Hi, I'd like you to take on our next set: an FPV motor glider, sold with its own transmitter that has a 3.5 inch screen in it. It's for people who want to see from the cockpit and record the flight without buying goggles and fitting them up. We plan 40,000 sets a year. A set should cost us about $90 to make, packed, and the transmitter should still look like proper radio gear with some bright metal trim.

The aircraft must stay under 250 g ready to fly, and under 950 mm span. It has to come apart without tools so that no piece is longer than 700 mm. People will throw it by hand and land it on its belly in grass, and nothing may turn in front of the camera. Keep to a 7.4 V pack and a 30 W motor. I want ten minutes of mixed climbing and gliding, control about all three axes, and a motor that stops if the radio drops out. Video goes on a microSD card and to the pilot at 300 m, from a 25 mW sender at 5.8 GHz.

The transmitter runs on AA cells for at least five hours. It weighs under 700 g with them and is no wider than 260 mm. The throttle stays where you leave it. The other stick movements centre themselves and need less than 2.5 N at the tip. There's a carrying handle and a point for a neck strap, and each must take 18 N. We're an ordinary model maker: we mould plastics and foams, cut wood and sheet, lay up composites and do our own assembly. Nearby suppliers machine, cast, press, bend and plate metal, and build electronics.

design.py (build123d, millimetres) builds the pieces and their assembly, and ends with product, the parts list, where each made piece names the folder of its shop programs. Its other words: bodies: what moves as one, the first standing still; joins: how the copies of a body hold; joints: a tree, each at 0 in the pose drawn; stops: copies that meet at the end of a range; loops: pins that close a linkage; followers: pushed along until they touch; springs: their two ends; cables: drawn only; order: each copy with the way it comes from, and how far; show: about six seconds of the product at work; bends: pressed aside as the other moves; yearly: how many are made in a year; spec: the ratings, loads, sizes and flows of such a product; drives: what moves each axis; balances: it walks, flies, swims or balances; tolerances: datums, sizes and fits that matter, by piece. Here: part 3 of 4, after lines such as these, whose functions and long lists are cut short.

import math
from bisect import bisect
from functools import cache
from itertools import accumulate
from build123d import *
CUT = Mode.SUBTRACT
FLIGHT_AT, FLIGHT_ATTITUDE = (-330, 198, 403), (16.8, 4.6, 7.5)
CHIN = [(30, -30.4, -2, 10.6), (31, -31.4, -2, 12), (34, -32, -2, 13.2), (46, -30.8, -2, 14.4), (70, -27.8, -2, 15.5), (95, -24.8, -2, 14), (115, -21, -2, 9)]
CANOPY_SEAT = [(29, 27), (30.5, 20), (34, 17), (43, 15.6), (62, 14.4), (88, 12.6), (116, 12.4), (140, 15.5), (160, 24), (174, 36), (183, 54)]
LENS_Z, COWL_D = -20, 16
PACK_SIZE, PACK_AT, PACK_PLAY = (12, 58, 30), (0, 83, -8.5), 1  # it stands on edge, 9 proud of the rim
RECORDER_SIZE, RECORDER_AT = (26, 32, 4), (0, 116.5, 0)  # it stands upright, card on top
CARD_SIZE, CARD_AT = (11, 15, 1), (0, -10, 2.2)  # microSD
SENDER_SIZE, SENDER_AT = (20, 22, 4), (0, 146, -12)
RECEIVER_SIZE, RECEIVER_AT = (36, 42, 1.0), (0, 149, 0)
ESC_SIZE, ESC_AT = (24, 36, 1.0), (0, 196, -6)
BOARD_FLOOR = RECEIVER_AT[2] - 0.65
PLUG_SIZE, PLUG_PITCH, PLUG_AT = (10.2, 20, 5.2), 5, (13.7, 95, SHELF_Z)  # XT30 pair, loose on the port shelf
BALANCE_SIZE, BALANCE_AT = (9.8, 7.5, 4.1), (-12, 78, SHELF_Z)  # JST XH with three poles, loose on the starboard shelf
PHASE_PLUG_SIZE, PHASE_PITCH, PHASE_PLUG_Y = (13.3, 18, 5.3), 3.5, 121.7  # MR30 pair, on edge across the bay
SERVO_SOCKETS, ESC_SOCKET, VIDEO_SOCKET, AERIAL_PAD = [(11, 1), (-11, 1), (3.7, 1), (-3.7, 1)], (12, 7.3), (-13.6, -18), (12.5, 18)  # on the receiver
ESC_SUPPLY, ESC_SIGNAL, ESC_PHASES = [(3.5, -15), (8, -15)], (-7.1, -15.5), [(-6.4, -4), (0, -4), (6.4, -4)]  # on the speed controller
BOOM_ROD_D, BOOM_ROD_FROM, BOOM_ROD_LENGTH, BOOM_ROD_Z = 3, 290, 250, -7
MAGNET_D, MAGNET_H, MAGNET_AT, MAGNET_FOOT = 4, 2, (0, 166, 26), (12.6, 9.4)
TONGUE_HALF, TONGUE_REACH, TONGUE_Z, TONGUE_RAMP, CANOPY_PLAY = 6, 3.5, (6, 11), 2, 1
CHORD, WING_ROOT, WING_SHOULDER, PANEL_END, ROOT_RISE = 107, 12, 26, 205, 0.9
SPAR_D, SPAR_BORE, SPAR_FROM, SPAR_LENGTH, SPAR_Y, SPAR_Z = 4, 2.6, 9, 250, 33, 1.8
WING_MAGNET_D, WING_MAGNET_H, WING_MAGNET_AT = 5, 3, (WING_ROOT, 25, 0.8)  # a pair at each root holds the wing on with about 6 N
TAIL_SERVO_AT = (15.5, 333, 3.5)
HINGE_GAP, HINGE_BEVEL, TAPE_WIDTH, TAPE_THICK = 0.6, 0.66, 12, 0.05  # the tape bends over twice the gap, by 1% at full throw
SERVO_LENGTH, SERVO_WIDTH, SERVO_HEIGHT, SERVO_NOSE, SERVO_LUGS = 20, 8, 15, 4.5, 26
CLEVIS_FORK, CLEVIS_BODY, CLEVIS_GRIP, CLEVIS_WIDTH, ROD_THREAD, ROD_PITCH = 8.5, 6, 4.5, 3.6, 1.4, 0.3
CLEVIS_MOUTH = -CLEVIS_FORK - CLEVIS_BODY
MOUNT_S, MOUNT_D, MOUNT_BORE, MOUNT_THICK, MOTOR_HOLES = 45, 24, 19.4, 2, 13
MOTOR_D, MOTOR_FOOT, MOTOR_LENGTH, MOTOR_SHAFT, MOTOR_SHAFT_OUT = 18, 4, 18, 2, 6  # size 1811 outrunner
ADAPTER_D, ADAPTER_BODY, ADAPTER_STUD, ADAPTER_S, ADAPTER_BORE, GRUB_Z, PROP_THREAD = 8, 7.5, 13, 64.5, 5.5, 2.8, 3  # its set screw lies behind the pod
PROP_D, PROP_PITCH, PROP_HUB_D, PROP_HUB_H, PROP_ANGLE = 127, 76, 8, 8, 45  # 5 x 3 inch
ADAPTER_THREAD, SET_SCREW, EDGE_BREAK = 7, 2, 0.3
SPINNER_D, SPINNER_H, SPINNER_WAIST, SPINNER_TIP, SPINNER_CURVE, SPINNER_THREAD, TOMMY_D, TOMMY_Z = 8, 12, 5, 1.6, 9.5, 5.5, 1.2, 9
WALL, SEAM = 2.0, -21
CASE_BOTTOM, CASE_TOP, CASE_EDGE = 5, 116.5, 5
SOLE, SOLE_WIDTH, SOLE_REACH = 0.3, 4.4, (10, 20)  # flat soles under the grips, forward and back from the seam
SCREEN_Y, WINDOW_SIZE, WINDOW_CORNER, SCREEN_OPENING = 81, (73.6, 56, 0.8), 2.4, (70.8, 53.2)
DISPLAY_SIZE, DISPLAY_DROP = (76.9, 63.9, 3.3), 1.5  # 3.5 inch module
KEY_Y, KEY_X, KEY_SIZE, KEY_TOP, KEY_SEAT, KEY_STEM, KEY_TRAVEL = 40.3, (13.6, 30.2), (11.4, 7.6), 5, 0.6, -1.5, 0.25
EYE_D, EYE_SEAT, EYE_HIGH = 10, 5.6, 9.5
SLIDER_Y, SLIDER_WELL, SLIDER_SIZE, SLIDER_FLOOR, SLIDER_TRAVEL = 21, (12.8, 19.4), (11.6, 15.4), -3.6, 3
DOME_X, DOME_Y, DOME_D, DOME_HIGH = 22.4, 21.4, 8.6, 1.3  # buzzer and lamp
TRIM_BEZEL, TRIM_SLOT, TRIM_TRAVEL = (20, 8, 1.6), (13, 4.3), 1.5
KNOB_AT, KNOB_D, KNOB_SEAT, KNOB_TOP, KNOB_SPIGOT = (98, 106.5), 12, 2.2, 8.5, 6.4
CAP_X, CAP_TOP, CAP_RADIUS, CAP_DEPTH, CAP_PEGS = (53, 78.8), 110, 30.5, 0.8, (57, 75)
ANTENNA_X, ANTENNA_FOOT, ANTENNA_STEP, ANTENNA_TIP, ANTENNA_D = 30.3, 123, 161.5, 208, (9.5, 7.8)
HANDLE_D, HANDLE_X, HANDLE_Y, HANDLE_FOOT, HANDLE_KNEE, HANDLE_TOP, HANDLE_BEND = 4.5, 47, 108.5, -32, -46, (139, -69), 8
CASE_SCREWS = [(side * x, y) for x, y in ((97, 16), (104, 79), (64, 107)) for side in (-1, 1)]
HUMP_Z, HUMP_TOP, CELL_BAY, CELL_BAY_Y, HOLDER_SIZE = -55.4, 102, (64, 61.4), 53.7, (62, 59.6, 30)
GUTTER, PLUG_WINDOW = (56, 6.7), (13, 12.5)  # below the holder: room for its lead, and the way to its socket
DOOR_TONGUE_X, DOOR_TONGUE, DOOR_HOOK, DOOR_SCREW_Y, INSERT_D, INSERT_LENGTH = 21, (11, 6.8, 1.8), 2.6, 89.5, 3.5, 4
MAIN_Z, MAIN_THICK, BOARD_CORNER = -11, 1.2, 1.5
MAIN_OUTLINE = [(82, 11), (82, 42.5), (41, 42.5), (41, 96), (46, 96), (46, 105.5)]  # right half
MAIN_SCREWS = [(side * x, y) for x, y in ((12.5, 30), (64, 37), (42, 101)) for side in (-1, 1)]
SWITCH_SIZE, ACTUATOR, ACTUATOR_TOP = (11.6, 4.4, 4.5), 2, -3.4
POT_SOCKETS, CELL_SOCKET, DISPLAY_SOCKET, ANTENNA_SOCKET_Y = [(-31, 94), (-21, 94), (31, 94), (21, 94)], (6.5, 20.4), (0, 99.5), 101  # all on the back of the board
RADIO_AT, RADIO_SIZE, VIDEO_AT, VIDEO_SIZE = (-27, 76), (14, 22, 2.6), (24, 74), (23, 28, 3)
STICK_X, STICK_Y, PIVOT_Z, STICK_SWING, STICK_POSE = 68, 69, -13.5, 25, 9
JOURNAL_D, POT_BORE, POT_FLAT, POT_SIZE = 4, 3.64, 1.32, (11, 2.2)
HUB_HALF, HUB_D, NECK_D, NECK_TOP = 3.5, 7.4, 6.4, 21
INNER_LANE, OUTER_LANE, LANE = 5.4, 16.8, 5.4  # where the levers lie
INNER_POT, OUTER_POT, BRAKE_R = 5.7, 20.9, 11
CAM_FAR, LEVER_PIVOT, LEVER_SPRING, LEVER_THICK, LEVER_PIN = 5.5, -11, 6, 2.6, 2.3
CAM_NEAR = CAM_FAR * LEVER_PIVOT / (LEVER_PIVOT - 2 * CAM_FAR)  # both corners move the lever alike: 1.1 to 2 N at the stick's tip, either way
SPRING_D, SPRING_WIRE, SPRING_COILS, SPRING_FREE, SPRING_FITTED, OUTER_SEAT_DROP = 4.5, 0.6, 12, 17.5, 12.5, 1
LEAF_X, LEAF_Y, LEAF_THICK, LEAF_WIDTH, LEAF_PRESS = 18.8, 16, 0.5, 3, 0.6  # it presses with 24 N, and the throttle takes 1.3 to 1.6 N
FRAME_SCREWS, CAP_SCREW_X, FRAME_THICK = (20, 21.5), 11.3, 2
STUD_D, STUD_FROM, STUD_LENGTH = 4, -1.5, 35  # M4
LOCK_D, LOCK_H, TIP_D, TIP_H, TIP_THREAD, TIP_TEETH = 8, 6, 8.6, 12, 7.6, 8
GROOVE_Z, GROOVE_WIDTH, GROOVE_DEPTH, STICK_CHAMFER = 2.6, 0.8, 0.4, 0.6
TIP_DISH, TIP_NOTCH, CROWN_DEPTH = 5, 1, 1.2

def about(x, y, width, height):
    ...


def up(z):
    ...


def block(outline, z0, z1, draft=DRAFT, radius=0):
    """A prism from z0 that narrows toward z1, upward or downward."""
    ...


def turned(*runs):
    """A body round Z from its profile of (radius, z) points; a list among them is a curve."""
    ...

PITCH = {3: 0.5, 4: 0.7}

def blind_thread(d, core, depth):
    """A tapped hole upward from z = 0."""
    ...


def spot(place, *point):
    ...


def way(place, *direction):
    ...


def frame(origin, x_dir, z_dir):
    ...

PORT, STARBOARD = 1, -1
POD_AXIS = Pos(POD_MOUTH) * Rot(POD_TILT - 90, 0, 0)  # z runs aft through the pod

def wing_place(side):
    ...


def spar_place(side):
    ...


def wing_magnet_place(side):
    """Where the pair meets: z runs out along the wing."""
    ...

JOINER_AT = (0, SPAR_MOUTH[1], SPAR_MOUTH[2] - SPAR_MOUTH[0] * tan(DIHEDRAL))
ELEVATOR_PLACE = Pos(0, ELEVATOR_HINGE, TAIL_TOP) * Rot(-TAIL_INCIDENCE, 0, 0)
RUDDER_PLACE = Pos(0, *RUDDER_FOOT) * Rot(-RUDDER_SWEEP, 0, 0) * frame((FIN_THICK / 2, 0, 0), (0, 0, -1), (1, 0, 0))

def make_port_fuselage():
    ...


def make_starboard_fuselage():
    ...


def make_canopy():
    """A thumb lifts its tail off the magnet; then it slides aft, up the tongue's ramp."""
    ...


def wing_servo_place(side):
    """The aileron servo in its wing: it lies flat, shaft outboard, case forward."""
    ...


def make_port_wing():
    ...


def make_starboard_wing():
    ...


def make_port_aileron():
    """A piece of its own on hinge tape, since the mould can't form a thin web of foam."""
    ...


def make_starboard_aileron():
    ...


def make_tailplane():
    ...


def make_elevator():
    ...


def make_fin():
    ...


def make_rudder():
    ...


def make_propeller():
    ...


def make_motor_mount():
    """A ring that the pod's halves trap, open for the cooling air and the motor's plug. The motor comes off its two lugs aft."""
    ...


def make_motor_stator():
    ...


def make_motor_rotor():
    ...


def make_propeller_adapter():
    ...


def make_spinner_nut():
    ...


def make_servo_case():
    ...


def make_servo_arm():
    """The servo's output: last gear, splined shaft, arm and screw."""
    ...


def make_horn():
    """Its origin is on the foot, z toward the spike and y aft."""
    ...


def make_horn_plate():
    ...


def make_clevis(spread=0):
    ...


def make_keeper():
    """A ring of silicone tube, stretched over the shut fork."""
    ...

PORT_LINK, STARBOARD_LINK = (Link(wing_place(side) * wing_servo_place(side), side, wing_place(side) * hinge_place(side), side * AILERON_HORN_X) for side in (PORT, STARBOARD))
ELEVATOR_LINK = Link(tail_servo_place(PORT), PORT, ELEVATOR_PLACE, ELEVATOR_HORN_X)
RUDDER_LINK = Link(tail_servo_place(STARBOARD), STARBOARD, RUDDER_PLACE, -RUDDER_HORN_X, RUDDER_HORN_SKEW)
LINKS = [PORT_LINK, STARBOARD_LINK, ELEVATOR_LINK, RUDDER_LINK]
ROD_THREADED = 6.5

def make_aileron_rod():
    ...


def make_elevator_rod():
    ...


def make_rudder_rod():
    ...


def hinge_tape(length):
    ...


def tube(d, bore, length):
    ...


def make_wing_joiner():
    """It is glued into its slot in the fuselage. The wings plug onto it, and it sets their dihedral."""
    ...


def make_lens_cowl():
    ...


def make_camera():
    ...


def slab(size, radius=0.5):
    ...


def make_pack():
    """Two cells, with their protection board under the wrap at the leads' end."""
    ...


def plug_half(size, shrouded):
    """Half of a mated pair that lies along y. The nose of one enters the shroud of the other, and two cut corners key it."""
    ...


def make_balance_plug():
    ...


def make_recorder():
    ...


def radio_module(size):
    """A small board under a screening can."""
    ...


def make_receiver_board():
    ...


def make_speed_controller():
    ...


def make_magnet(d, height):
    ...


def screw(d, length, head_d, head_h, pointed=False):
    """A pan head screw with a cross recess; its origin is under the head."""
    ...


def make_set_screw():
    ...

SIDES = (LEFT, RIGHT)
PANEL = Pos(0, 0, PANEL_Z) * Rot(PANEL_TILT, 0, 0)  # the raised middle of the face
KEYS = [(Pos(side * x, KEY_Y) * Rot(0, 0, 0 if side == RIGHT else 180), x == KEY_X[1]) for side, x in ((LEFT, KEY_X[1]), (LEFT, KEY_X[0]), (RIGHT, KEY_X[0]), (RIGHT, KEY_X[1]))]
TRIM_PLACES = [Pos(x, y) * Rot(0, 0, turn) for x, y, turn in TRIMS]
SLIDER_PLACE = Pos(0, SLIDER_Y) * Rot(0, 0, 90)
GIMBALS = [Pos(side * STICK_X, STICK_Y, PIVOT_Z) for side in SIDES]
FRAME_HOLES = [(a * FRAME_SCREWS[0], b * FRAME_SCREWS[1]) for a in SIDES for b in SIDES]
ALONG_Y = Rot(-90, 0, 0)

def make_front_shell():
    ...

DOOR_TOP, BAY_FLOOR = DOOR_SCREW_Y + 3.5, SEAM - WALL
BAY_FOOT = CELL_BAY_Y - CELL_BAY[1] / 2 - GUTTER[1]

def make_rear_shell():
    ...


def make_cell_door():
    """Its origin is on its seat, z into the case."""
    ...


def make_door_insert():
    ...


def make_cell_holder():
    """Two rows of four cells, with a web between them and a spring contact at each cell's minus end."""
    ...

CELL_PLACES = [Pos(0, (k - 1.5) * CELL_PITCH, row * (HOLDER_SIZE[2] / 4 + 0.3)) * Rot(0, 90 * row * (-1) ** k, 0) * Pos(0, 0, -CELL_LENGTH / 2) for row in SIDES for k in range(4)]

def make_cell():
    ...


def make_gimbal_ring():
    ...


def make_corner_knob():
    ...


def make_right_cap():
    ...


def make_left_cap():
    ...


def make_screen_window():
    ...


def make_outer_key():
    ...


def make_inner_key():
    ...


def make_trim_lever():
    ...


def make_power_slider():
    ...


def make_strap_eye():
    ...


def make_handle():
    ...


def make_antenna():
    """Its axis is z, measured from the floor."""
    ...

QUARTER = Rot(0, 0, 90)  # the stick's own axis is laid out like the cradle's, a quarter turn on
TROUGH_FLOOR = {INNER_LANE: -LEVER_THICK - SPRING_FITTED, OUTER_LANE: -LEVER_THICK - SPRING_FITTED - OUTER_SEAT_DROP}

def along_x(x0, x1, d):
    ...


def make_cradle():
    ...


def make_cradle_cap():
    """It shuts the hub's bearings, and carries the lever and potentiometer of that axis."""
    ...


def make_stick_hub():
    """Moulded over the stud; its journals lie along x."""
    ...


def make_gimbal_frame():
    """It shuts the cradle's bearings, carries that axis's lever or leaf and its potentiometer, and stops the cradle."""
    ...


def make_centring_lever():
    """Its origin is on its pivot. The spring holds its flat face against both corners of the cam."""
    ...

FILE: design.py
def lever_angle(cam):
    """How far the lever has given way when the cam is turned by so many degrees."""
    corner = -CAM_NEAR if cam > 0 else CAM_FAR
    y, z = corner * math.cos(math.radians(cam)) - LEVER_PIVOT, LEVER_THICK / 2 + corner * math.sin(math.radians(cam))
    return math.degrees(math.atan2(z, y) - math.asin(LEVER_THICK / 2 / math.hypot(y, z)))


LEAF_END = [(LEAF_WIDTH / 2, LEAF_Y - 4, 1), (2.6, LEAF_Y - 2.4, 1), (2.6, LEAF_Y + 2.6, 1.5)]  # x, y, corner radius
LEAF_OUTLINE = [(a * x, b * y, radius) for a, b in ((1, 1), (-1, 1), (-1, -1), (1, -1)) for x, y, radius in LEAF_END[::a * b]]
LEAF_HOLE = 1.9


def make_friction_leaf():
    """It is screwed down at both ends, and bent over the throttle cradle's drum."""
    with BuildPart() as leaf:
        with BuildSketch() as outline:
            Polygon(*[p[:2] for p in LEAF_OUTLINE], align=None)
            for x, y, radius in LEAF_OUTLINE:
                fillet(outline.vertices().sort_by_distance((x, y, 0))[0], radius)
            with GridLocations(1, 2 * LEAF_Y, 1, 2):
                Circle(LEAF_HOLE / 2, mode=CUT)
        extrude(amount=LEAF_THICK)
    return leaf.part


def make_potentiometer():
    with BuildPart() as case:
        Box(POT_SIZE[1], POT_SIZE[0], POT_SIZE[0])
        add([along_x(-2, 2, 6.1), along_x(-0.45, 0.45, 8.1)], mode=CUT)
    return case.part


def make_potentiometer_rotor():
    with BuildPart() as rotor:
        add([along_x(-POT_SIZE[1] / 2, POT_SIZE[1] / 2, 6), along_x(-0.4, 0.4, 8)])
        add(along_x(-2, 2, POT_BORE) & block(about(0, 0, 5, 5), POT_FLAT, -5, 0), mode=CUT)
    return rotor.part


def knurled_barrel(d, height):
    """Chamfered at both ends, with one ring groove."""
    with BuildPart() as barrel:
        Cylinder(d / 2, height, align=(Align.CENTER, Align.CENTER, Align.MIN))
        chamfer(barrel.edges().filter_by(GeomType.CIRCLE), STICK_CHAMFER)
        add(Pos(0, 0, GROOVE_Z) * tube(d + 1, d - 2 * GROOVE_DEPTH, GROOVE_WIDTH), mode=CUT)
    return barrel.part


def make_stick_stud():
    with BuildPart() as stud:
        add(turned((0, -STUD_LENGTH), (STUD_D / 2 - 0.45, -STUD_LENGTH), (STUD_D / 2, 0.48 - STUD_LENGTH), (STUD_D / 2, 0), (0, 0)))
    return stud.part


def make_stick_nut():
    """It locks the tip at the height that the pilot likes."""
    with BuildPart() as nut:
        add(knurled_barrel(LOCK_D, LOCK_H))
        Hole(STUD_D / 2)  # M4
    return nut.part


def make_stick_tip():
    with BuildPart() as tip:
        add(knurled_barrel(TIP_D, TIP_H))
        add(blind_thread(STUD_D, STUD_D - PITCH[STUD_D], TIP_THREAD), mode=CUT)
        with BuildSketch(up(TIP_H)):  # crown
            Circle(TIP_DISH / 2)
            with PolarLocations(0, TIP_TEETH // 2, 0, 180):
                Rectangle(TIP_D + 2, TIP_NOTCH)
        extrude(amount=-CROWN_DEPTH, mode=CUT)
    return tip.part

class Gimbal:
    """Where the pieces of one gimbal lie, with the cradle turned by so many degrees."""

    def __init__(self, place, tilt):
        self.frame, self.tilt = place, tilt
        self.cradle = place * Rot(tilt, 0, 0)
        self.hub = self.cradle * QUARTER
        self.outer_lever = place * Pos(-OUTER_LANE - LANE / 2, LEVER_PIVOT, -LEVER_THICK / 2) * Rot(lever_angle(tilt), 0, 0)
        self.inner_lever = self.hub * Pos(-INNER_LANE - LANE / 2, LEVER_PIVOT, -LEVER_THICK / 2)
        self.outer_spring = place * Pos(-OUTER_LANE - LANE / 2, LEVER_SPRING, TROUGH_FLOOR[OUTER_LANE])
        self.inner_spring = self.hub * Pos(-INNER_LANE - LANE / 2, LEVER_SPRING, TROUGH_FLOOR[INNER_LANE])
        self.outer_pot, self.outer_rotor = (turn * Pos(OUTER_POT + POT_SIZE[1] / 2, 0, 0) for turn in (place, self.cradle))
        self.inner_pot = self.hub * Pos(INNER_POT + POT_SIZE[1] / 2, 0, 0)


LEFT_GIMBAL, RIGHT_GIMBAL = BOTH_GIMBALS = Gimbal(GIMBALS[0], STICK_POSE), Gimbal(GIMBALS[1], -STICK_POSE)


# ================================================================ transmitter: electrics
MAIN_CORNERS = MAIN_OUTLINE + [(-x, y) for x, y in MAIN_OUTLINE[::-1]]
MAIN_HOLE = 2.5


def make_main_board():
    with BuildPart() as board:
        with BuildSketch() as outline:
            Polygon(*MAIN_CORNERS, align=None)
            fillet(outline.vertices(), BOARD_CORNER)
            with Locations(*MAIN_SCREWS):
                Circle(MAIN_HOLE / 2, mode=CUT)
        extrude(amount=MAIN_THICK)
    return board.part


def make_slide_switch():
    """Its slot lets the actuator move 1.5 each way."""
    with BuildPart() as case:
        add(slab(SWITCH_SIZE, 0.3))
        add([block(about(0, 0, 5 + 2 * TRIM_TRAVEL + 0.4, 3.1), 1.95, 3.55, 0), block(about(0, 0, ACTUATOR + 2 * TRIM_TRAVEL, ACTUATOR + 0.1), 3, 5, 0)], mode=CUT)
    return case.part


def make_actuator():
    with BuildPart() as actuator:
        add([block(about(0, 0, 5, 3), 2, 3.5, 0), block(about(0, 0, ACTUATOR, ACTUATOR), 3, ACTUATOR_TOP - MAIN_Z, 0)])
    return actuator.part


def make_key_switch():
    with BuildPart() as case:
        add(slab((6, 6, 3.6)))
        add(turned((0, 1.8 - KEY_TRAVEL), (2.3, 1.8 - KEY_TRAVEL), (2.3, 2.8), (1.8, 2.8), (1.8, 4), (0, 4)), mode=CUT)
    return case.part


def make_plunger():
    with BuildPart() as plunger:
        add(turned((0, 1.8), (2.25, 1.8), (2.25, 2.8), (1.75, 2.8), (1.5, KEY_STEM - MAIN_Z), (0, KEY_STEM - MAIN_Z)))
    return plunger.part


def make_lamp():
    """On its spacer."""
    with BuildPart() as lamp:
        add(turned((0, 0), (2, 0), (2, 9.8), (1.9, 9.8), (1.9, 10.8), (1.5, 10.8), [(1.5, 14), (1.06, 15.06), (0, 15.5)]))
    return lamp.part


# ================================================================ assembly
FLIGHT = Location(FLIGHT_AT, FLIGHT_ATTITUDE)
CASE = Pos(0, 0, SOLE) * Rot(90, 0, 0)  # the transmitter stands on its soles
POD_PLACE, MOTOR = FLIGHT * POD_AXIS, FLIGHT * POD_AXIS * Pos(0, 0, MOUNT_S)
ADAPTER = POD_PLACE * Pos(0, 0, ADAPTER_S) * Rot(0, 0, -90 - PROP_ANGLE)
WINGS = [FLIGHT * wing_place(side) for side in (PORT, STARBOARD)]
LENS = FLIGHT * Pos(0, CHIN[0][0], LENS_Z) * ALONG_Y
RECORDER, RECEIVER, ESC = FLIGHT * Pos(RECORDER_AT) * ALONG_Y, FLIGHT * Pos(RECEIVER_AT), FLIGHT * Pos(ESC_AT)
PACK_PLUG, MOTOR_PLUG = FLIGHT * Pos(PLUG_AT), FLIGHT * frame((0, PHASE_PLUG_Y, BOARD_FLOOR + PHASE_PLUG_SIZE[0] / 2), (0, 0, 1), (0, 1, 0))
BOARD = CASE * Pos(0, 0, MAIN_Z)
HOLDER = CASE * Pos(0, CELL_BAY_Y, BAY_FLOOR - HOLDER_SIZE[2] / 2)
FROM_BEHIND = Rot(180, 0, 0)
LEVERS = [LEFT_GIMBAL.inner_lever, RIGHT_GIMBAL.inner_lever, RIGHT_GIMBAL.outer_lever]
SPRINGS = [LEFT_GIMBAL.inner_spring, RIGHT_GIMBAL.inner_spring, RIGHT_GIMBAL.outer_spring]
LEAF = LEFT_GIMBAL.frame * Pos(LEAF_X, 0, LEAF_PRESS - BRAKE_R - LEAF_THICK)
TAPES = {"Aileron tape": 140, "Elevator tape": 230, "Rudder tape": 76}

if __name__ == "__main__":
    servo_case, servo_arm, horn, horn_plate, clevis, aileron_rod = make_servo_case(), make_servo_arm(), make_horn(), make_horn_plate(), make_clevis(), make_aileron_rod()
    spar, aileron_tape, keeper = tube(SPAR_D, SPAR_BORE, SPAR_LENGTH), hinge_tape(TAPES["Aileron tape"]), make_keeper()
    magnet, wing_magnet = make_magnet(MAGNET_D, MAGNET_H), make_magnet(WING_MAGNET_D, WING_MAGNET_H)
    ring, knob, outer_key, inner_key, trim, antenna, cell = make_gimbal_ring(), make_corner_knob(), make_outer_key(), make_inner_key(), make_trim_lever(), make_antenna(), make_cell()
    gimbal_frame, cradle, cradle_cap, hub, lever, stick_nut, stick_tip = make_gimbal_frame(), make_cradle(), make_cradle_cap(), make_stick_hub(), make_centring_lever(), make_stick_nut(), make_stick_tip()
    pot, pot_rotor, spring, stud = make_potentiometer(), make_potentiometer_rotor(), tube(SPRING_D, SPRING_D - 2 * SPRING_WIRE, SPRING_FITTED), make_stick_stud()
    slide_switch, actuator, key_switch, plunger = make_slide_switch(), make_actuator(), make_key_switch(), make_plunger()
    motor_screw, machine_screw, leaf_screw = screw(2, 5, 4, 1.6), screw(2.5, 6, 5, 2.1), screw(1.7, 5, 3.2, 1.4, True)
    tiny_screw, small_screw, case_screw = screw(1.7, 6, 3.2, 1.4, True), screw(2.2, 8, 4.2, 1.8, True), screw(2.9, 9.5, 5.5, 2.4, True)
    assembly = Compound(children=[
        CASE * make_front_shell(),  # Front shell-1
        CASE * make_rear_shell(),  # Rear shell-1
        FLIGHT * make_starboard_fuselage(),  # Starboard fuselage-1
        FLIGHT * make_port_fuselage(),  # Port fuselage-1
        FLIGHT * make_canopy(),  # Canopy-1
        *[FLIGHT * Pos(MAGNET_AT) * Pos(0, 0, z) * magnet for z in (-MAGNET_H, 0)],  # Magnet
        WINGS[0] * make_port_wing(),  # Port wing-1
        WINGS[1] * make_starboard_wing(),  # Starboard wing-1
        *[FLIGHT * spar_place(side) * spar for side in (PORT, STARBOARD)],  # Spar
        FLIGHT * Pos(JOINER_AT) * make_wing_joiner(),  # Wing joiner-1
        FLIGHT * Pos(0, BOOM_ROD_FROM, BOOM_ROD_Z) * ALONG_Y * tube(BOOM_ROD_D, 2, BOOM_ROD_LENGTH),  # Boom stiffener-1
        *[FLIGHT * wing_magnet_place(side) * Pos(0, 0, z) * wing_magnet for side in (PORT, STARBOARD) for z in (-WING_MAGNET_H, 0)],  # Wing magnet
        FLIGHT * PORT_LINK.hinge * make_port_aileron(),  # Port aileron-1
        FLIGHT * STARBOARD_LINK.hinge * make_starboard_aileron(),  # Starboard aileron-1
        FLIGHT * ELEVATOR_PLACE * make_tailplane(),  # Tailplane-1
        FLIGHT * ELEVATOR_PLACE * make_elevator(),  # Elevator-1
        FLIGHT * make_fin(),  # Fin-1
        FLIGHT * RUDDER_PLACE * make_rudder(),  # Rudder-1
        *[FLIGHT * link.hinge * aileron_tape for link in LINKS[:2]],  # Aileron tape
        FLIGHT * ELEVATOR_PLACE * hinge_tape(TAPES["Elevator tape"]),  # Elevator tape-1
        FLIGHT * RUDDER_PLACE * Pos(-48, 0) * hinge_tape(TAPES["Rudder tape"]),  # Rudder tape-1
        *[FLIGHT * link.servo * servo_case for link in LINKS],  # Servo
        *[FLIGHT * link.arm * servo_arm for link in LINKS],  # Servo arm
        *[FLIGHT * link.horn * horn for link in LINKS],  # Horn
        *[FLIGHT * link.plate * horn_plate for link in LINKS],  # Horn plate
        *[FLIGHT * link.clevis * clevis for link in LINKS],  # Clevis
        *[FLIGHT * link.clevis * keeper for link in LINKS],  # Keeper
        *[FLIGHT * link.rod * aileron_rod for link in LINKS[:2]],  # Aileron rod
        FLIGHT * ELEVATOR_LINK.rod * make_elevator_rod(),  # Elevator rod-1
        FLIGHT * RUDDER_LINK.rod * make_rudder_rod(),  # Rudder rod-1
        MOTOR * Pos(0, 0, -MOUNT_THICK) * make_motor_mount(),  # Motor mount-1
        MOTOR * make_motor_stator(),  # Motor stator-1
        MOTOR * make_motor_rotor(),  # Motor rotor-1
        *[MOTOR * Pos(side * MOTOR_HOLES / 2, 0, -MOUNT_THICK) * FROM_BEHIND * motor_screw for side in SIDES],  # Motor screw
        ADAPTER * make_propeller_adapter(),  # Propeller adapter-1
        ADAPTER * Pos(MOTOR_SHAFT / 2 + 2.99, 0, GRUB_Z) * Rot(0, 90, 0) * make_set_screw(),  # Set screw-1
        ADAPTER * Pos(0, 0, ADAPTER_BODY + PROP_HUB_H / 2) * make_propeller(),  # Propeller-1
        ADAPTER * Pos(0, 0, ADAPTER_BODY + PROP_HUB_H) * make_spinner_nut(),  # Spinner nut-1
        LENS * make_lens_cowl(),  # Lens cowl-1
        LENS * make_camera(),  # Camera-1
        RECORDER * make_recorder(),  # Recorder-1
        RECORDER * Pos(CARD_AT) * slab(CARD_SIZE),  # Memory card-1
        FLIGHT * Pos(SENDER_AT) * radio_module(SENDER_SIZE),  # Video sender-1
        RECEIVER * make_receiver_board(),  # Receiver board-1
        ESC * make_speed_controller(),  # Speed controller-1
        FLIGHT * Pos(PACK_AT) * make_pack(),  # Flight pack-1
        PACK_PLUG * plug_half(PLUG_SIZE, True),  # Pack plug-1
        PACK_PLUG * plug_half(PLUG_SIZE, False),  # Pack socket-1
        FLIGHT * Pos(BALANCE_AT) * make_balance_plug(),  # Balance plug-1
        MOTOR_PLUG * plug_half(PHASE_PLUG_SIZE, True),  # Motor plug-1
        MOTOR_PLUG * plug_half(PHASE_PLUG_SIZE, False),  # Motor socket-1
        *[CASE * Pos(side * STICK_X, STICK_Y) * Rot(0, 0, 90 - 90 * side) * ring for side in SIDES],  # Gimbal ring
        *[CASE * Pos(side * KNOB_AT[0], KNOB_AT[1], KNOB_SEAT) * knob for side in SIDES],  # Corner knob
        CASE * Pos(0, 0, -CAP_DEPTH) * make_left_cap(),  # Left cap-1
        CASE * Pos(0, 0, -CAP_DEPTH) * make_right_cap(),  # Right cap-1
        CASE * PANEL * Pos(0, SCREEN_Y, -WINDOW_SIZE[2]) * make_screen_window(),  # Screen window-1
        CASE * PANEL * Pos(0, SCREEN_Y - DISPLAY_DROP, -WALL - DISPLAY_SIZE[2]) * slab(DISPLAY_SIZE),  # Display-1
        *[CASE * place * outer_key for place, outer in KEYS if outer],  # Outer key
        *[CASE * place * inner_key for place, outer in KEYS if not outer],  # Inner key
        *[CASE * place * trim for place in TRIM_PLACES],  # Trim lever
        CASE * SLIDER_PLACE * Pos(-TRIM_TRAVEL, 0) * make_power_slider(),  # Power slider-1
        CASE * Pos(0, KEY_Y, EYE_SEAT) * make_strap_eye(),  # Strap eye-1
        CASE * make_handle(),  # Handle-1
        *[CASE * Pos(side * HANDLE_X, HANDLE_Y, HANDLE_FOOT + WALL) * machine_screw for side in SIDES],  # Machine screw
        CASE * Pos(0, KEY_Y, EYE_SEAT - 3.3) * FROM_BEHIND * machine_screw,  # Eye screw-1
        CASE * Pos(-ANTENNA_X, 0, SEAM) * ALONG_Y * antenna,  # Control antenna-1
        CASE * Pos(ANTENNA_X, 0, SEAM) * ALONG_Y * Rot(0, 0, 180) * antenna,  # Video antenna-1
        *[CASE * g.frame * gimbal_frame for g in BOTH_GIMBALS],  # Gimbal frame
        *[CASE * g.cradle * cradle for g in BOTH_GIMBALS],  # Cradle
        *[CASE * g.cradle * cradle_cap for g in BOTH_GIMBALS],  # Cradle cap
        *[CASE * g.hub * hub for g in BOTH_GIMBALS],  # Stick hub
        *[CASE * g.hub * Pos(0, 0, STUD_FROM + STUD_LENGTH) * stud for g in BOTH_GIMBALS],  # Stick stud
        *[CASE * g.hub * Pos(0, 0, NECK_TOP) * stick_nut for g in BOTH_GIMBALS],  # Stick nut
        *[CASE * g.hub * Pos(0, 0, NECK_TOP + LOCK_H) * stick_tip for g in BOTH_GIMBALS],  # Stick tip
        *[CASE * place * pot for g in BOTH_GIMBALS for place in (g.outer_pot, g.inner_pot)],  # Potentiometer
        *[CASE * place * pot_rotor for g in BOTH_GIMBALS for place in (g.outer_rotor, g.inner_pot)],  # Potentiometer rotor
        *[CASE * place * lever for place in LEVERS],  # Centring lever
        *[CASE * place * spring for place in SPRINGS],  # Centring spring
        CASE * LEAF * make_friction_leaf(),  # Friction leaf-1
        *[CASE * g.cradle * Pos(end * CAP_SCREW_X, 0, -1.6) * FROM_BEHIND * tiny_screw for g in BOTH_GIMBALS for end in SIDES],  # Cap screw
        *[CASE * LEAF * Pos(0, end * LEAF_Y) * FROM_BEHIND * leaf_screw for end in SIDES],  # Leaf screw
        *[CASE * g.frame * Pos(x, y, -FRAME_THICK) * FROM_BEHIND * small_screw for g in BOTH_GIMBALS for x, y in FRAME_HOLES],  # Frame screw
        BOARD * Pos(0, 0, -MAIN_THICK) * make_main_board(),  # Main board-1
        *[BOARD * Pos(x, y, -MAIN_THICK) * FROM_BEHIND * small_screw for x, y in MAIN_SCREWS],  # Board screw
        *[BOARD * place * slide_switch for place in TRIM_PLACES],  # Trim switch
        *[BOARD * place * actuator for place in TRIM_PLACES],  # Trim actuator
        BOARD * SLIDER_PLACE * slide_switch,  # Power switch-1
        BOARD * SLIDER_PLACE * Pos(-TRIM_TRAVEL, 0) * actuator,  # Power actuator-1
        *[BOARD * place * key_switch for place, _ in KEYS],  # Key switch
        *[BOARD * place * plunger for place, _ in KEYS],  # Key plunger
        BOARD * Pos(DOME_X, DOME_Y) * make_lamp(),  # Lamp-1
        BOARD * Pos(RADIO_AT) * radio_module(RADIO_SIZE),  # Control radio-1
        BOARD * Pos(VIDEO_AT) * radio_module(VIDEO_SIZE),  # Video receiver-1
        *[CASE * Pos(x, y, SEAM - WALL) * FROM_BEHIND * case_screw for x, y in CASE_SCREWS],  # Case screw
        HOLDER * make_cell_holder(),  # Cell holder-1
        *[HOLDER * place * cell for place in CELL_PLACES],  # Cell
        CASE * Pos(0, 0, HUMP_Z + WALL) * make_cell_door(),  # Cell door-1
        CASE * Pos(0, DOOR_SCREW_Y, HUMP_Z + WALL) * FROM_BEHIND * make_door_insert(),  # Door insert-1
        CASE * Pos(0, DOOR_SCREW_Y, HUMP_Z) * FROM_BEHIND * machine_screw,  # Door screw-1
    ])


# ================================================================ product
def made(material, finish, *names, **more):
    return {name: {"folder": name.lower().replace(" ", "_"), "material": material, "finish": finish, **more} for name in names}


def bought(what, finish, material, **grams):
    return {name.replace("_", " "): {"bought": what, "finish": finish, "material": material, "grams": mass} for name, mass in grams.items()}


def thread(male, d, pitch, start, end):
    return {"male": male, "d": d, "pitch": pitch, "from": list(start), "to": list(end)}


def copies(name, *numbers):
    return [f"{name}-{k}" for k in numbers]


def put(names, place=None, direction=(0, 0, 1), travel=40, **more):
    step = {"put": [names] if isinstance(names, str) else names, **more}
    return {**step, "from": way(place, *direction), "travel": travel} if place else step


def hinge(name, on, place, axis, swing=None, **more):
    return {"name": name, "type": "hinge", "on": on, "moves": name, "at": spot(place, 0, 0, 0), "axis": way(place, *axis), **({"range": swing} if swing else {}), **more}


def cable(d, colour, *points):
    """Points are (body, place, where, heading)."""
    return {"d": d, "finish": f"{colour} plastic", "through": [[body, spot(place, *at), way(place, *Vector(heading).normalized())] for body, place, at, heading in points]}


def lead(d, colours, *points):
    """Cores that lie side by side, across their heading."""
    across = lambda heading: Vector(0, 1, 0) if abs(heading[0]) == 1 else Vector(1, 0, 0)
    return [cable(d, colour, *[(body, place, tuple(Vector(at) + across(heading) * d * (k - (len(colours) - 1) / 2)), heading) for body, place, at, heading in points])
            for k, colour in enumerate(colours)]


def run(place, *points):
    return [("frame", place, at, heading) for at, heading in points]


WHITE, BLACK, CHARCOAL = "#f4f4f2 plastic", "#141414 plastic", "#2e2e2f plastic"
AFT, FORWARD, UP, DOWN = (0, 1, 0), (0, -1, 0), (0, 0, 1), (0, 0, -1)
SURFACES = ["port aileron", "starboard aileron", "elevator", "rudder"]
SURFACE_COPIES = ["Port aileron-1", "Starboard aileron-1", "Elevator-1", "Rudder-1"]
ROD_COPIES = ["Aileron rod-1", "Aileron rod-2", "Elevator rod-1", "Rudder rod-1"]
TAPE_COPIES = ["Aileron tape-1", "Aileron tape-2", "Elevator tape-1", "Rudder tape-1"]
SERVO = "micro servo 3.7 g, 120 degrees of travel, 4.8 V, 0.05 N m, 0.1 s per 60 degrees"
MOTOR_NAME = "brushless outrunner motor 1811, 2000 rpm/V, 7.4 V 30 W"
SERVO_COLOURS = ("#6a3514", "red", "#e07818")
SERVO_SWINGS = [[-40, 40], [-40, 40], [-26, 26], [-28, 28]]
SURFACE_SWINGS = [[-25, 27], [-25, 27], [-17, 19], [-19, 23]]
KEY_COPIES = ["Outer key-1", "Inner key-1", "Inner key-2", "Outer key-2"]
CRADLES, STICKS, LEVER_NAMES = ["throttle stick", "elevator stick"], ["rudder stick", "aileron stick"], ["rudder lever", "aileron lever", "elevator lever"]
LEVER_BODIES, LEVER_CAMS = [*CRADLES, "frame"], ["Stick hub-1", "Stick hub-2", "Cradle-2"]


def rod_thread(link):
    return [thread(True, ROD_THREAD, ROD_PITCH, link.corners[-1], link.back_from_tip(ROD_THREADED))]


pieces = {
    **made("foam", WHITE, "Port fuselage", "Starboard fuselage", "Port wing", "Starboard wing", "Port aileron", "Starboard aileron", "Tailplane", "Elevator", "Fin", "Rudder"),  # EPO beads, moulded to FOAM_DENSITY
    **made("foam", BLACK, "Canopy"),
    **made("PA6", "#d8d8d4 plastic", "Horn", "Horn plate"),
    **made("PA6", "#d8d8d4 plastic", "Clevis", flexible=True, set=True, threads=[thread(False, ROD_THREAD, ROD_PITCH, (CLEVIS_MOUTH, 0, 0), (-CLEVIS_FORK, 0, 0))]),
    **made("stainless steel 304", "stainless steel", "Aileron rod", threads=rod_thread(PORT_LINK)),
    **made("stainless steel 304", "stainless steel", "Elevator rod", flexible=True, threads=rod_thread(ELEVATOR_LINK)),
    **made("stainless steel 304", "stainless steel", "Rudder rod", flexible=True, threads=rod_thread(RUDDER_LINK)),
    **made("spring steel", "blackened steel", "Wing joiner"),
    **made("PA6-GF30", BLACK, "Motor mount"),
    **made("PA6", CHARCOAL, "Propeller"),
    **made("aluminium 6061-T6", "aluminium", "Propeller adapter", threads=[thread(True, PROP_THREAD, 0.5, (0, 0, ADAPTER_BODY + ADAPTER_STUD), (0, 0, ADAPTER_BODY + ADAPTER_STUD - ADAPTER_THREAD))]),
    **made("aluminium 6061-T6", "aluminium", "Spinner nut", threads=[thread(False, PROP_THREAD, 0.5, (0, 0, 0), (0, 0, SPINNER_THREAD))]),
    **made("ABS", BLACK, "Lens cowl"),
    **made("FR4", "green", "Receiver board", "Speed controller", "Main board"),
    **made("ABS", CHARCOAL, "Front shell", "Rear shell", "Cell door", "Corner knob", "Left cap", "Right cap", "Outer key", "Inner key", "Power slider"),
    **made("ABS", "chrome", "Gimbal ring", "Trim lever"),
    **made("ABS", BLACK, "Gimbal frame"),
    **made("PA6", "#222223 plastic", "Cradle", "Cradle cap"),
    **made("acetal (POM)", BLACK, "Stick hub"),
    **made("acetal (POM)", WHITE, "Centring lever"),
    **made("spring steel", "steel", "Centring spring"),
    **made("stainless spring steel 301", "stainless steel", "Friction leaf", flexible=True),
    **made("aluminium 6061-T6", "aluminium", "Stick nut", "Stick tip"),
    **made("PC", "clear", "Screen window"),
    **made("zinc", "chrome", "Strap eye"),
    **made("mild steel S235", "chrome", "Handle"),
    **bought(SERVO, BLACK, "ABS", Servo=3.3),
    **bought(SERVO, "#d8d8d4 plastic", "PA6", Servo_arm=0.4),
    **bought(MOTOR_NAME, "#8a5a2b paint", "steel", Motor_stator=5.5),
    **bought(MOTOR_NAME, "aluminium", "steel", Motor_rotor=4.5),
    **bought("pultruded carbon tube 4 x 2.6 x 250", BLACK, "carbon fibre", Spar=2.7),
    **bought("pultruded carbon tube 3 x 2 x 250", BLACK, "carbon fibre", Boom_stiffener=1.5),
    **{name: {"bought": f"self-adhesive hinge tape {TAPE_WIDTH} x {TAPE_THICK} x {length}", "finish": WHITE, "material": "PET", "grams": 0.15, "flexible": True} for name, length in TAPES.items()},
    **bought("camera module 5 MP, 3.3 V 0.3 W", "#0c0e18 plastic", "ABS", Camera=3),
    **bought("video recorder module with microSD socket, 5 V 1 W", "#1c5a34 plastic", "FR4", Recorder=6),
    **bought("microSD card 4 GB", BLACK, "ABS", Memory_card=0.3),
    **bought("video sender module 5.8 GHz 25 mW, 5 V 0.5 W", "steel", "FR4", Video_sender=4),
    **bought("lithium polymer battery 2S 7.4 V 450 mAh 20C with balance lead and 15 A protection board", "#b8bcc4 plastic", "lithium polymer", Flight_pack=29),
    **bought("XT30 two-pole plug and socket, keyed, 15 A", "#e8b818 plastic", "PA6", Pack_plug=1, Pack_socket=1),
    **bought("JST XH three-pole balance plug", WHITE, "PA6", Balance_plug=0.3),
    **bought("MR30 three-pole plug and socket, keyed, 15 A", "#e8b818 plastic", "PA6", Motor_plug=1.2, Motor_socket=1.2),
    **bought("clevis keeper, silicone tube 3.5 x 0.5 x 3", "#d8d8d4 plastic", "silicone", Keeper=0.03),
    **bought("TFT display module 3.5 inch with composite video input, 5 V 0.6 W", "#31456b plastic", "glass", Display=32),
    **bought("sleeve dipole antenna 2.4 GHz", "#232324 plastic", "TPE", Control_antenna=8),
    **bought("sleeve dipole antenna 5.8 GHz", "#232324 plastic", "TPE", Video_antenna=8),
    **bought("hollow-shaft potentiometer 5k, 11 mm", "#2a4f9a plastic", "PBT", Potentiometer=0.4, Potentiometer_rotor=0.1),
    **bought("slide switch, centre off, sprung both ways, 12 V 0.1 A", "steel", "steel", Trim_switch=0.6, Trim_actuator=0.1),
    **bought("slide switch SPDT 12 V 1 A", "steel", "steel", Power_switch=0.6, Power_actuator=0.1),
    **bought("tactile switch 6 x 6 x 9.5, 1.6 N", BLACK, "PA6", Key_switch=0.3, Key_plunger=0.1),
    **bought("amber LED 3 mm on a spacer, 2 V 10 mA", "#d8b020 plastic", "epoxy", Lamp=0.3),
    **bought("radio module 2.4 GHz nRF24L01+ with amplifier, 3.3 V 0.3 W", "steel", "FR4", Control_radio=2),
    **bought("video receiver module 5.8 GHz RX5808, 5 V 0.9 W", "steel", "FR4", Video_receiver=6),
    **bought("cell holder 8 x AA with spring contacts and lead", BLACK, "PP", Cell_holder=24),
    "Cell": {"bought": "CELL AA", "grams": 23},
    "Wing magnet": {"bought": f"MAGNET {WING_MAGNET_D}x{WING_MAGNET_H}"},
    "Magnet": {"bought": f"MAGNET {MAGNET_D}x{MAGNET_H}"},
    "Stick stud": {"bought": f"ROD M{STUD_D}x{STUD_LENGTH}"},
    "Motor screw": {"bought": "ISO7045 M2x5"},  # with thread locker; the driver goes in at the pod's mouth
    "Set screw": {"bought": "ISO4026 M2x3"},  # with thread locker
    **{name: {"bought": "ISO7045 M2.5x6"} for name in ("Machine screw", "Eye screw")},  # with thread locker
    "Door screw": {"bought": "ISO7045 M2.5x6"},
    "Door insert": {"bought": f"INSERT M2.5x{INSERT_LENGTH}"},
    "Cap screw": {"bought": "TAPPING 1.7x6"},
    "Leaf screw": {"bought": "TAPPING 1.7x5"},
    "Case screw": {"bought": "TAPPING 2.9x9.5"},
    **{name: {"bought": "TAPPING 2.2x8"} for name in ("Frame screw", "Board screw")},
}
pieces["Motor stator"]["threads"] = [thread(False, 2, 0.4, (side * MOTOR_HOLES / 2, 0, 0), (side * MOTOR_HOLES / 2, 0, MOTOR_FOOT - 0.5)) for side in SIDES]

# Aircraft and transmitter are linked by radio alone; both stand under "frame"
bodies = {"frame": ["Front shell-1", "Starboard fuselage-1"], "propeller": ["Motor rotor-1", "Propeller adapter-1", "Set screw-1", "Propeller-1", "Spinner nut-1"]}
joints = [hinge("propeller", "frame", MOTOR, UP)]
drives = [{"joint": "propeller", "by": ["Motor stator-1", "Motor rotor-1"], "rated": 0.012, "peak": 0.018, "speed": 65000, "brake": False}]  # full throttle: 10,800 rpm, 0.010 N m, 2.3 A, 1.1 N of thrust, 5 W lost
loops, stops = [], []
joins = [
    ["Port fuselage-1", "Starboard fuselage-1", "glue"], ["Boom stiffener-1", "Starboard fuselage-1", "glue"], ["Motor mount-1", "Starboard fuselage-1", "glue"],
    ["Lens cowl-1", "Starboard fuselage-1", "glue"], ["Camera-1", "Lens cowl-1", "glue"], ["Wing joiner-1", "Starboard fuselage-1", "glue"],
    *[[name, "Starboard fuselage-1", "glue"] for name in ("Video sender-1", "Receiver board-1", "Speed controller-1", "Recorder-1")],  # foam tape that peels off
    ["Pack plug-1", "Port fuselage-1", "rests"], ["Balance plug-1", "Starboard fuselage-1", "rests"],  # they lift out by hand, and so does the pack
    ["Magnet-1", "Starboard fuselage-1", "glue"], ["Magnet-2", "Canopy-1", "glue"], ["Magnet-1", "Magnet-2", "magnet"],
    ["Port wing-1", "Spar-1", "overmould"], ["Starboard wing-1", "Spar-2", "overmould"],
    *[[f"Wing magnet-{k}", seat, "glue"] for k, seat in enumerate(["Port fuselage-1", "Port wing-1", "Starboard fuselage-1", "Starboard wing-1"], 1)],
    ["Wing magnet-1", "Wing magnet-2", "magnet"], ["Wing magnet-3", "Wing magnet-4", "magnet"],
    ["Door insert-1", "Rear shell-1", "press"],  # set hot
    ["Tailplane-1", "Port fuselage-1", "glue"], ["Fin-1", "Port fuselage-1", "glue"], ["Fin-1", "Tailplane-1", "glue"],
    *[[f"Servo-{k}", seat, "glue"] for k, seat in enumerate(["Port wing-1", "Starboard wing-1", "Port fuselage-1", "Starboard fuselage-1"], 1)],
    *[[tape, fixed, "glue"] for tape, fixed in zip(TAPE_COPIES, ["Port wing-1", "Starboard wing-1", "Tailplane-1", "Fin-1"])],
    *[[name, "Front shell-1", "glue"] for name in ("Gimbal ring-1", "Gimbal ring-2", "Left cap-1", "Right cap-1", "Corner knob-1", "Corner knob-2")],
    *[[name, "Front shell-1", "glue"] for name in ("Screen window-1", "Display-1")],  # frames of double-sided tape
    *[[name, "Main board-1", "solder"] for name in [*copies("Trim switch", 1, 2, 3, 4), *copies("Key switch", 1, 2, 3, 4), "Power switch-1", "Lamp-1", "Control radio-1", "Video receiver-1"]],
]

for k, (name, link, surface, rod, tape, swing, throw) in enumerate(zip(SURFACES, LINKS, SURFACE_COPIES, ROD_COPIES, TAPE_COPIES, SERVO_SWINGS, SURFACE_SWINGS), 1):
    servo, pushed = f"{name} servo", f"{name} rod"
    bodies |= {servo: [f"Servo arm-{k}"], pushed: [rod, f"Clevis-{k}", f"Keeper-{k}"], name: [surface, f"Horn-{k}", f"Horn plate-{k}"]}
    joins += [[tape, surface, "glue"], [f"Horn-{k}", surface, "glue"], [f"Horn plate-{k}", surface, "glue"], [f"Keeper-{k}", f"Clevis-{k}", "press"]]
    joints += [hinge(servo, "frame", FLIGHT * link.servo, UP, swing), hinge(pushed, servo, FLIGHT * link.rod, UP), hinge(name, "frame", FLIGHT * link.hinge, (1, 0, 0), throw, flexes=tape)]
    loops.append({"between": [pushed, name], "at": spot(FLIGHT, *link.pin), "axis": way(FLIGHT, *link.pin_axis)})
    drives.append({"joint": servo, "by": [f"Servo-{k}", f"Servo arm-{k}"], "rated": 0.03, "peak": 0.05, "speed": 600, "brake": False})
joints[-2] |= {"type": "ball", "range": [-2, 2]}  # the rudder's hinge stands across its servo's shaft; the play in both eyes acts as ball joints
loops[-1]["type"] = "ball"

for k, (g, outer, inner) in enumerate(zip(BOTH_GIMBALS, CRADLES, STICKS), 1):
    swing = [-STICK_SWING - g.tilt, STICK_SWING - g.tilt]
    bodies[outer] = [f"Cradle-{k}", f"Cradle cap-{k}", *copies("Cap screw", 2 * k - 1, 2 * k), f"Potentiometer-{2 * k}", f"Potentiometer rotor-{2 * k - 1}", f"Centring spring-{k}"]
    bodies[inner] = [f"Stick hub-{k}", f"Stick stud-{k}", f"Stick nut-{k}", f"Stick tip-{k}", f"Potentiometer rotor-{2 * k}"]
    joins += [[f"Stick hub-{k}", f"Stick stud-{k}", "overmould"], [f"Cradle-{k}", f"Potentiometer rotor-{2 * k - 1}", "press"], [f"Stick hub-{k}", f"Potentiometer rotor-{2 * k}", "press"]]
    joints += [hinge(outer, "frame", CASE * g.cradle, (1, 0, 0), swing, holds_by=["Friction leaf-1", "Cradle-1"] if g is LEFT_GIMBAL else "hand"),
               hinge(inner, outer, CASE * g.hub, (1, 0, 0), [-STICK_SWING, STICK_SWING], holds_by="hand")]
    stops += [{"joint": outer, "at": end, "between": [f"Cradle cap-{k}", f"Gimbal frame-{k}"]} for end in swing]
    stops += [{"joint": inner, "at": side * STICK_SWING, "between": [f"Stick hub-{k}", f"Cradle-{k}"]} for side in SIDES]
for k, (name, on, place) in enumerate(zip(LEVER_NAMES, LEVER_BODIES, LEVERS), 1):
    bodies[name] = [f"Centring lever-{k}"]
    joints.append(hinge(name, on, CASE * place, (1, 0, 0), [-10, 4]))

for name, place, axis, ends, cap, moving, case in [
    *[(f"trim {k}", place, (1, 0, 0), [-TRIM_TRAVEL, TRIM_TRAVEL], f"Trim lever-{k}", f"Trim actuator-{k}", f"Trim switch-{k}") for k, place in enumerate(TRIM_PLACES, 1)],
    ("power", SLIDER_PLACE, (1, 0, 0), [0, SLIDER_TRAVEL], "Power slider-1", "Power actuator-1", "Power switch-1"),
    *[(f"key {k}", place, DOWN, [0, KEY_TRAVEL], key, f"Key plunger-{k}", f"Key switch-{k}") for k, ((place, _), key) in enumerate(zip(KEYS, KEY_COPIES), 1)],
]:
    bodies[name] = [cap, moving]
    joints.append({**hinge(name, "frame", BOARD * place, axis, ends, holds_by=[moving, case] if name == "power" else "hand"), "type": "slide"})
    stops += [{"joint": name, "at": end, "between": [moving, case]} for end in ends]


def surface_steps(k):
    """Hinge a control surface to its fixed part and fit its horn."""
    place = FLIGHT * LINKS[k - 1].hinge
    return [put(SURFACE_COPIES[k - 1], place, AFT), put(TAPE_COPIES[k - 1], place, UP, 15),
            put(f"Horn-{k}", place, DOWN, 15), put(f"Horn plate-{k}", place, UP, 10)]


def rod_steps(k):
    """The clevis is screwed onto its rod and snapped shut through the horn, and its keeper is pushed along the rod and over the fork."""
    return [put(ROD_COPIES[k - 1], in_place="threaded"), put(f"Clevis-{k}", FLIGHT * LINKS[k - 1].clevis, (1, 0, 0), 20), put(f"Keeper-{k}", in_place="threaded")]


def wing_steps(k, name, side):
    """The wing plugs onto the joiner until its magnet catches."""
    return [{"group": name, "steps": [put(f"{name}-1"), put(f"Spar-{k}", WINGS[k - 1], (-side, 0, 0), 260), put([f"Servo-{k}", f"Servo arm-{k}"], WINGS[k - 1], DOWN, 20),
                                      put(f"Wing magnet-{2 * k}", WINGS[k - 1], DOWN, 15), *surface_steps(k), *rod_steps(k)]}, put(f"@{name}", WINGS[k - 1], (side, 0, 0), 50)]


def flank_steps(k, side):
    """A fuselage half takes its wing's magnet and its tail servo, whose lead is laid in its open channel."""
    return [put(f"Wing magnet-{2 * k - 1}", WINGS[k - 1], (side, 0, 0), 25), put([f"Servo-{k + 2}", f"Servo arm-{k + 2}"], FLIGHT, (side, 0, 0))]


def gimbal_steps(k, g):
    """It is stacked on the bench, each spring and lever in its trough first, and goes onto the shell's dowels as a unit."""
    behind, on_cap, on_frame, along = (CASE, DOWN, 60), (CASE * g.cradle, UP, 50), (CASE, UP, 30), lambda place: (CASE * place, (1, 0, 0), 10)
    return [{"group": f"stick {k}", "steps": [put(f"Stick hub-{k}"), put(f"Stick stud-{k}", CASE * g.hub, UP), put([f"Potentiometer-{2 * k}", f"Potentiometer rotor-{2 * k}"], *along(g.hub))]},
            {"group": f"cradle {k}", "steps": [put(f"Cradle cap-{k}"), put(f"Centring spring-{k}", *on_cap), put(f"Centring lever-{k}", *on_cap), put(f"@stick {k}", *on_cap), put(f"Cradle-{k}", *on_cap),
                                               put(copies("Cap screw", 2 * k - 1, 2 * k), CASE * g.cradle, DOWN, 30),
                                               put([f"Potentiometer-{2 * k - 1}", f"Potentiometer rotor-{2 * k - 1}"], *along(g.cradle))]},
            {"group": f"gimbal {k}", "steps": [put(f"Gimbal frame-{k}"), *([put("Centring spring-3", *on_frame), put("Centring lever-3", *on_frame)] if g is RIGHT_GIMBAL else []),
                                               put(f"@cradle {k}", path=[way(CASE, 0, 0, 6), way(CASE * g.cradle, 0, 0, 40)])]},
            put(f"@gimbal {k}", *behind), put(copies("Frame screw", *range(4 * k - 3, 4 * k + 1)), *behind),
            *([put("Friction leaf-1", *behind), put(copies("Leaf screw", 1, 2), *behind)] if g is LEFT_GIMBAL else []),
            put(f"Stick nut-{k}", CASE * g.hub, UP, 20), put(f"Stick tip-{k}", CASE * g.hub, UP, 20)]


FROM_PORT, IN_FRONT, BEHIND = (FLIGHT, (1, 0, 0), 60), (CASE, UP, 25), (CASE, DOWN, 60)
order = [
    put("Front shell-1"), put(["Gimbal ring-1", "Gimbal ring-2", "Corner knob-1", "Corner knob-2", "Left cap-1", "Right cap-1", "Strap eye-1"], *IN_FRONT),
    put("Screen window-1", CASE * PANEL, UP, 15), put("Display-1", CASE * PANEL, DOWN), put("Eye screw-1", *BEHIND), put([*KEY_COPIES, *copies("Trim lever", 1, 2, 3, 4), "Power slider-1"], *BEHIND),
    *gimbal_steps(1, LEFT_GIMBAL), *gimbal_steps(2, RIGHT_GIMBAL),
    {"group": "main board", "steps": [put("Main board-1"), *[put([f"Trim switch-{k}", f"Trim actuator-{k}"], *IN_FRONT) for k in range(1, 5)], put(["Power switch-1", "Power actuator-1"], *IN_FRONT),
                                      *[put([f"Key switch-{k}", f"Key plunger-{k}"], *IN_FRONT) for k in range(1, 5)], put(["Lamp-1", "Control radio-1", "Video receiver-1"], *IN_FRONT)]},
    put("@main board", *BEHIND), put(copies("Board screw", *range(1, 7)), *BEHIND),
    put(["Control antenna-1", "Video antenna-1"], *BEHIND),  # their leads, the sticks' and the display's plug into the back of the board
    {"group": "back", "steps": [put("Rear shell-1"), put("Door insert-1", CASE, DOWN, 15), put("Handle-1", CASE, DOWN, 25), put(copies("Machine screw", 1, 2), *IN_FRONT)]},
    put("@back", *BEHIND), put(copies("Case screw", *range(1, 7)), *BEHIND),
    {"group": "cells", "steps": [put("Cell holder-1"), put(copies("Cell", 1, 2, 3, 4), CASE, DOWN, 25), put(copies("Cell", 5, 6, 7, 8), *IN_FRONT)]},
    put("@cells", *BEHIND), put("Cell door-1", path=[way(CASE, 0, 3.1, 0), way(CASE, 0, 0, -25)]), put("Door screw-1", *BEHIND),

    put("Starboard fuselage-1", FLIGHT, (-1, 0, 0), 60), *flank_steps(2, STARBOARD),
    {"group": "motor", "steps": [put("Motor mount-1"), put(["Motor stator-1", "Motor rotor-1"], MOTOR, UP), put(copies("Motor screw", 1, 2), MOTOR, DOWN, 15),
                                 put("Propeller adapter-1", MOTOR, UP, 15), put("Set screw-1", ADAPTER, (1, 0, 0), 10)]},
    {"group": "camera", "steps": [put("Camera-1"), put("Lens cowl-1", LENS, DOWN, 15)]},
    put("@motor", *FROM_PORT), put("@camera", *FROM_PORT),  # all electrics are laid into the open half, plugged up and tried
    put(["Speed controller-1", "Video sender-1", "Receiver board-1", "Recorder-1"], *FROM_PORT), put("Motor socket-1", *FROM_PORT), put("Motor plug-1", *FROM_PORT),
    put(["Boom stiffener-1", "Magnet-1", "Wing joiner-1"], *FROM_PORT),
    {"group": "port half", "steps": [put("Port fuselage-1"), *flank_steps(1, PORT)]}, put("@port half", *FROM_PORT),
    *wing_steps(1, "Port wing", PORT), *wing_steps(2, "Starboard wing", STARBOARD),
    {"group": "tailplane", "steps": [put("Tailplane-1"), *surface_steps(3)]}, put("@tailplane", FLIGHT * ELEVATOR_PLACE, UP),
    {"group": "fin", "steps": [put("Fin-1"), *surface_steps(4)]}, put("@fin", FLIGHT, UP),
    *rod_steps(3), *rod_steps(4), put("Propeller-1", MOTOR, UP, 20), put("Spinner nut-1", MOTOR, UP, 20),
    put("Memory card-1", FLIGHT, UP), put(["Flight pack-1", "Balance plug-1"], FLIGHT, UP, 60),
    {"group": "pack plug", "steps": [put("Pack plug-1"), put("Pack socket-1", PACK_PLUG, FORWARD, 10)]}, put("@pack plug", FLIGHT, UP),  # mated outside, and laid on its shelf
    {"group": "canopy", "steps": [put("Canopy-1"), put("Magnet-2", FLIGHT, DOWN, 15)]},
    put("@canopy", path=[way(FLIGHT, 0, TONGUE_REACH, TONGUE_RAMP), way(FLIGHT, 0, 0, 50)], turn={"at": spot(FLIGHT, 0, *CANOPY_SEAT[1]), "axis": way(FLIGHT, 1, 0, 0), "angle": 3}),
]


def servo_lead(k, start):
    """From a servo forward over the boards, and down into its socket on the receiver."""
    x, y = SERVO_SOCKETS[k]
    y += RECEIVER_AT[1]
    return lead(0.8, SERVO_COLOURS, *start, *run(FLIGHT, ((x * 0.85, 200, 10), FORWARD), ((x, y + 8, 14), FORWARD), ((x, y, 6), DOWN)))


def wing_servo_lead(k, side):
    groove = [((side * x, 45, -0.7), (-side, 0, 0)) for x in (wing_servo_place(PORT).position.X - SERVO_HEIGHT, WING_ROOT)]
    return servo_lead(k, [*run(WINGS[k], *groove), *run(FLIGHT, ((side * 5, 224, 16.5), (0, -1, -0.9)))])


def tail_servo_lead(k, side):
    front = TAIL_SERVO_AT[1] + SERVO_NOSE - SERVO_LENGTH
    return servo_lead(k, run(FLIGHT, *[((side * x, y, z), FORWARD) for x, y, z in ((2.5, front, 3.5), (2.5, 292, 4.5), (6, 270, 10), (5, 240, 11))]))


def pot_lead(g, socket, inner):
    x, y = socket
    centre, toward = g.frame.position.X, math.copysign(1, -x)
    body = CRADLES[g is RIGHT_GIMBAL]
    start = ([(body, CASE * g.inner_pot, (0, 0, -5.5), DOWN), (body, CASE * g.inner_pot, (0, 0, -11), DOWN), *run(CASE, ((centre, 87, -36), AFT), ((centre + 12 * toward, 96, -30.5), (toward, 0, 0)))] if inner else
             [("frame", CASE * g.outer_pot, (0, 0, -5.5), DOWN), *run(CASE, ((centre + OUTER_POT + 1.1, 69, -23), DOWN), ((centre + OUTER_POT + 1.1, 80, -30), AFT))])
    if not inner and g is RIGHT_GIMBAL:
        start += run(CASE, ((78, 95, -27), (-1, 0, 0)))
    return cable(1.2, "#c8c8c8", *start, *run(CASE, ((x - 7 * toward, y, -27 - 3 * inner), (toward, 0.3 * (not inner and g is LEFT_GIMBAL), 0)), ((x, y, -18), UP)))


def pack_leads(colour, k):
    """From the pack forward and round into the socket, and from the plug to the speed controller. Both lie loose, so the pair lifts 40 clear of the bay."""
    (x, y, z), (_, length, high), back, pad = PLUG_AT, PLUG_SIZE, PACK_AT[1] + PACK_SIZE[1] / 2, ESC_SUPPLY[k]
    x, z, lane = x + (k - 0.5) * PLUG_PITCH, z + high / 2, 8.2 + 2.3 * k
    return [cable(1.7, colour, *run(FLIGHT, ((PACK_SIZE[0] / 2, back - 3, 19 - 2.5 * k), (0.5, -1, 0)), ((lane, 96, 18.6), FORWARD), ((lane, 72, 18.6), FORWARD), ((lane + 0.5 + k, 66.5, 13.6), DOWN),
                                    ((x - 1 - 2 * k, 73, z), AFT), ((x, y - length / 2, z), AFT))),
            cable(1.7, colour, *run(FLIGHT, ((x, y + length / 2, z), AFT), ((15.1 + 1.9 * k, 115.5, 11.8), (0, 1, 0.3)), ((15.1 + 1.9 * k, 122, 13.2), AFT), ((12.2 + 1.9 * k, 142, 16.4), AFT),
                                    ((12.2 + 1.9 * k, 164, 16.4), AFT), ((pad[0] + 2, 179, 7), (-0.3, 0.3, -1))), *run(ESC, ((*pad, ESC_SIZE[2]), DOWN)))]


def phase_leads(colour, k):
    """From the motor's plug under the canopy, along both sides of the receiver: to the speed controller, and up the pylon and through the mount to a winding."""
    pad, high = ESC_PHASES[k], 10.4 + 1.8 * k
    x, z = pad[0] / 3.8, BOARD_FLOOR + PHASE_PLUG_SIZE[0] / 2 + (k - 1) * PHASE_PITCH
    along_bay = lambda side: run(FLIGHT, ((side * PHASE_PLUG_SIZE[1] / 2, PHASE_PLUG_Y + PHASE_PLUG_SIZE[2] / 2, z), (side, 0, 0)), ((side * 16.4, 132, z + 1.5), (0, 1, 0.2)),
                                 ((side * 16.2, 149, high), AFT), ((side * 14.6, 162, high), AFT))
    return [cable(1.6, colour, *along_bay(STARBOARD), *run(FLIGHT, ((pad[0] / 2 - 6, 185, high - 3), (0.5, 1, -0.4))), *run(ESC, ((*pad, ESC_SIZE[2]), DOWN))),
            cable(1.6, colour, *along_bay(PORT), *run(FLIGHT, ((13.5, 190, high - 1), AFT), ((x, 228, 2), AFT), ((x, 246, 1), AFT), ((x, 260, 16), UP), ((x, 260, 68), UP)),
                  *run(MOTOR, ((x, 6, -15), UP), ((x, 7, 0), UP), ((x, 6.2, MOTOR_FOOT + 1.5), UP)))]


def cell_lead(colour, side):
    """Its loop lies in the gutter, and lets the holder come out of the bay. Its plug goes in through the window in the bay's floor."""
    x, y = CELL_SOCKET
    lane = BAY_FOOT + GUTTER[1] / 2 + 0.8 * side
    return cable(1.2, colour, *run(CASE, ((20 + side, CELL_BAY_Y - HOLDER_SIZE[1] / 2, -46), FORWARD), ((14, lane, -46), (-1, 0, 0)), ((-16, lane, -46), (-1, 0, 0)), ((-23, lane, -38.5), UP),
                                   ((-16, lane, -31), (1, 0, 0)), ((-1, lane, -31), (1, 0, 0)), ((x + side, y, -24), UP), ((x + side, y, -18), UP)))


def antenna_lead(side, module):
    """A loop of coaxial cable from an antenna's foot to its U.FL socket."""
    x, y = module[0], ANTENNA_SOCKET_Y
    return cable(1.1, "black", *run(CASE, ((side * ANTENNA_X, CASE_TOP - 3.6, SEAM), FORWARD), ((side * 23, y + 4, -23), (-side, -0.3, 0)), ((side * 14, y + 1, -18.5), UP),
                                    ((side * 19, y, -14), (side, 0, 0)), ((x, y, -14), (side, 0, 0))))
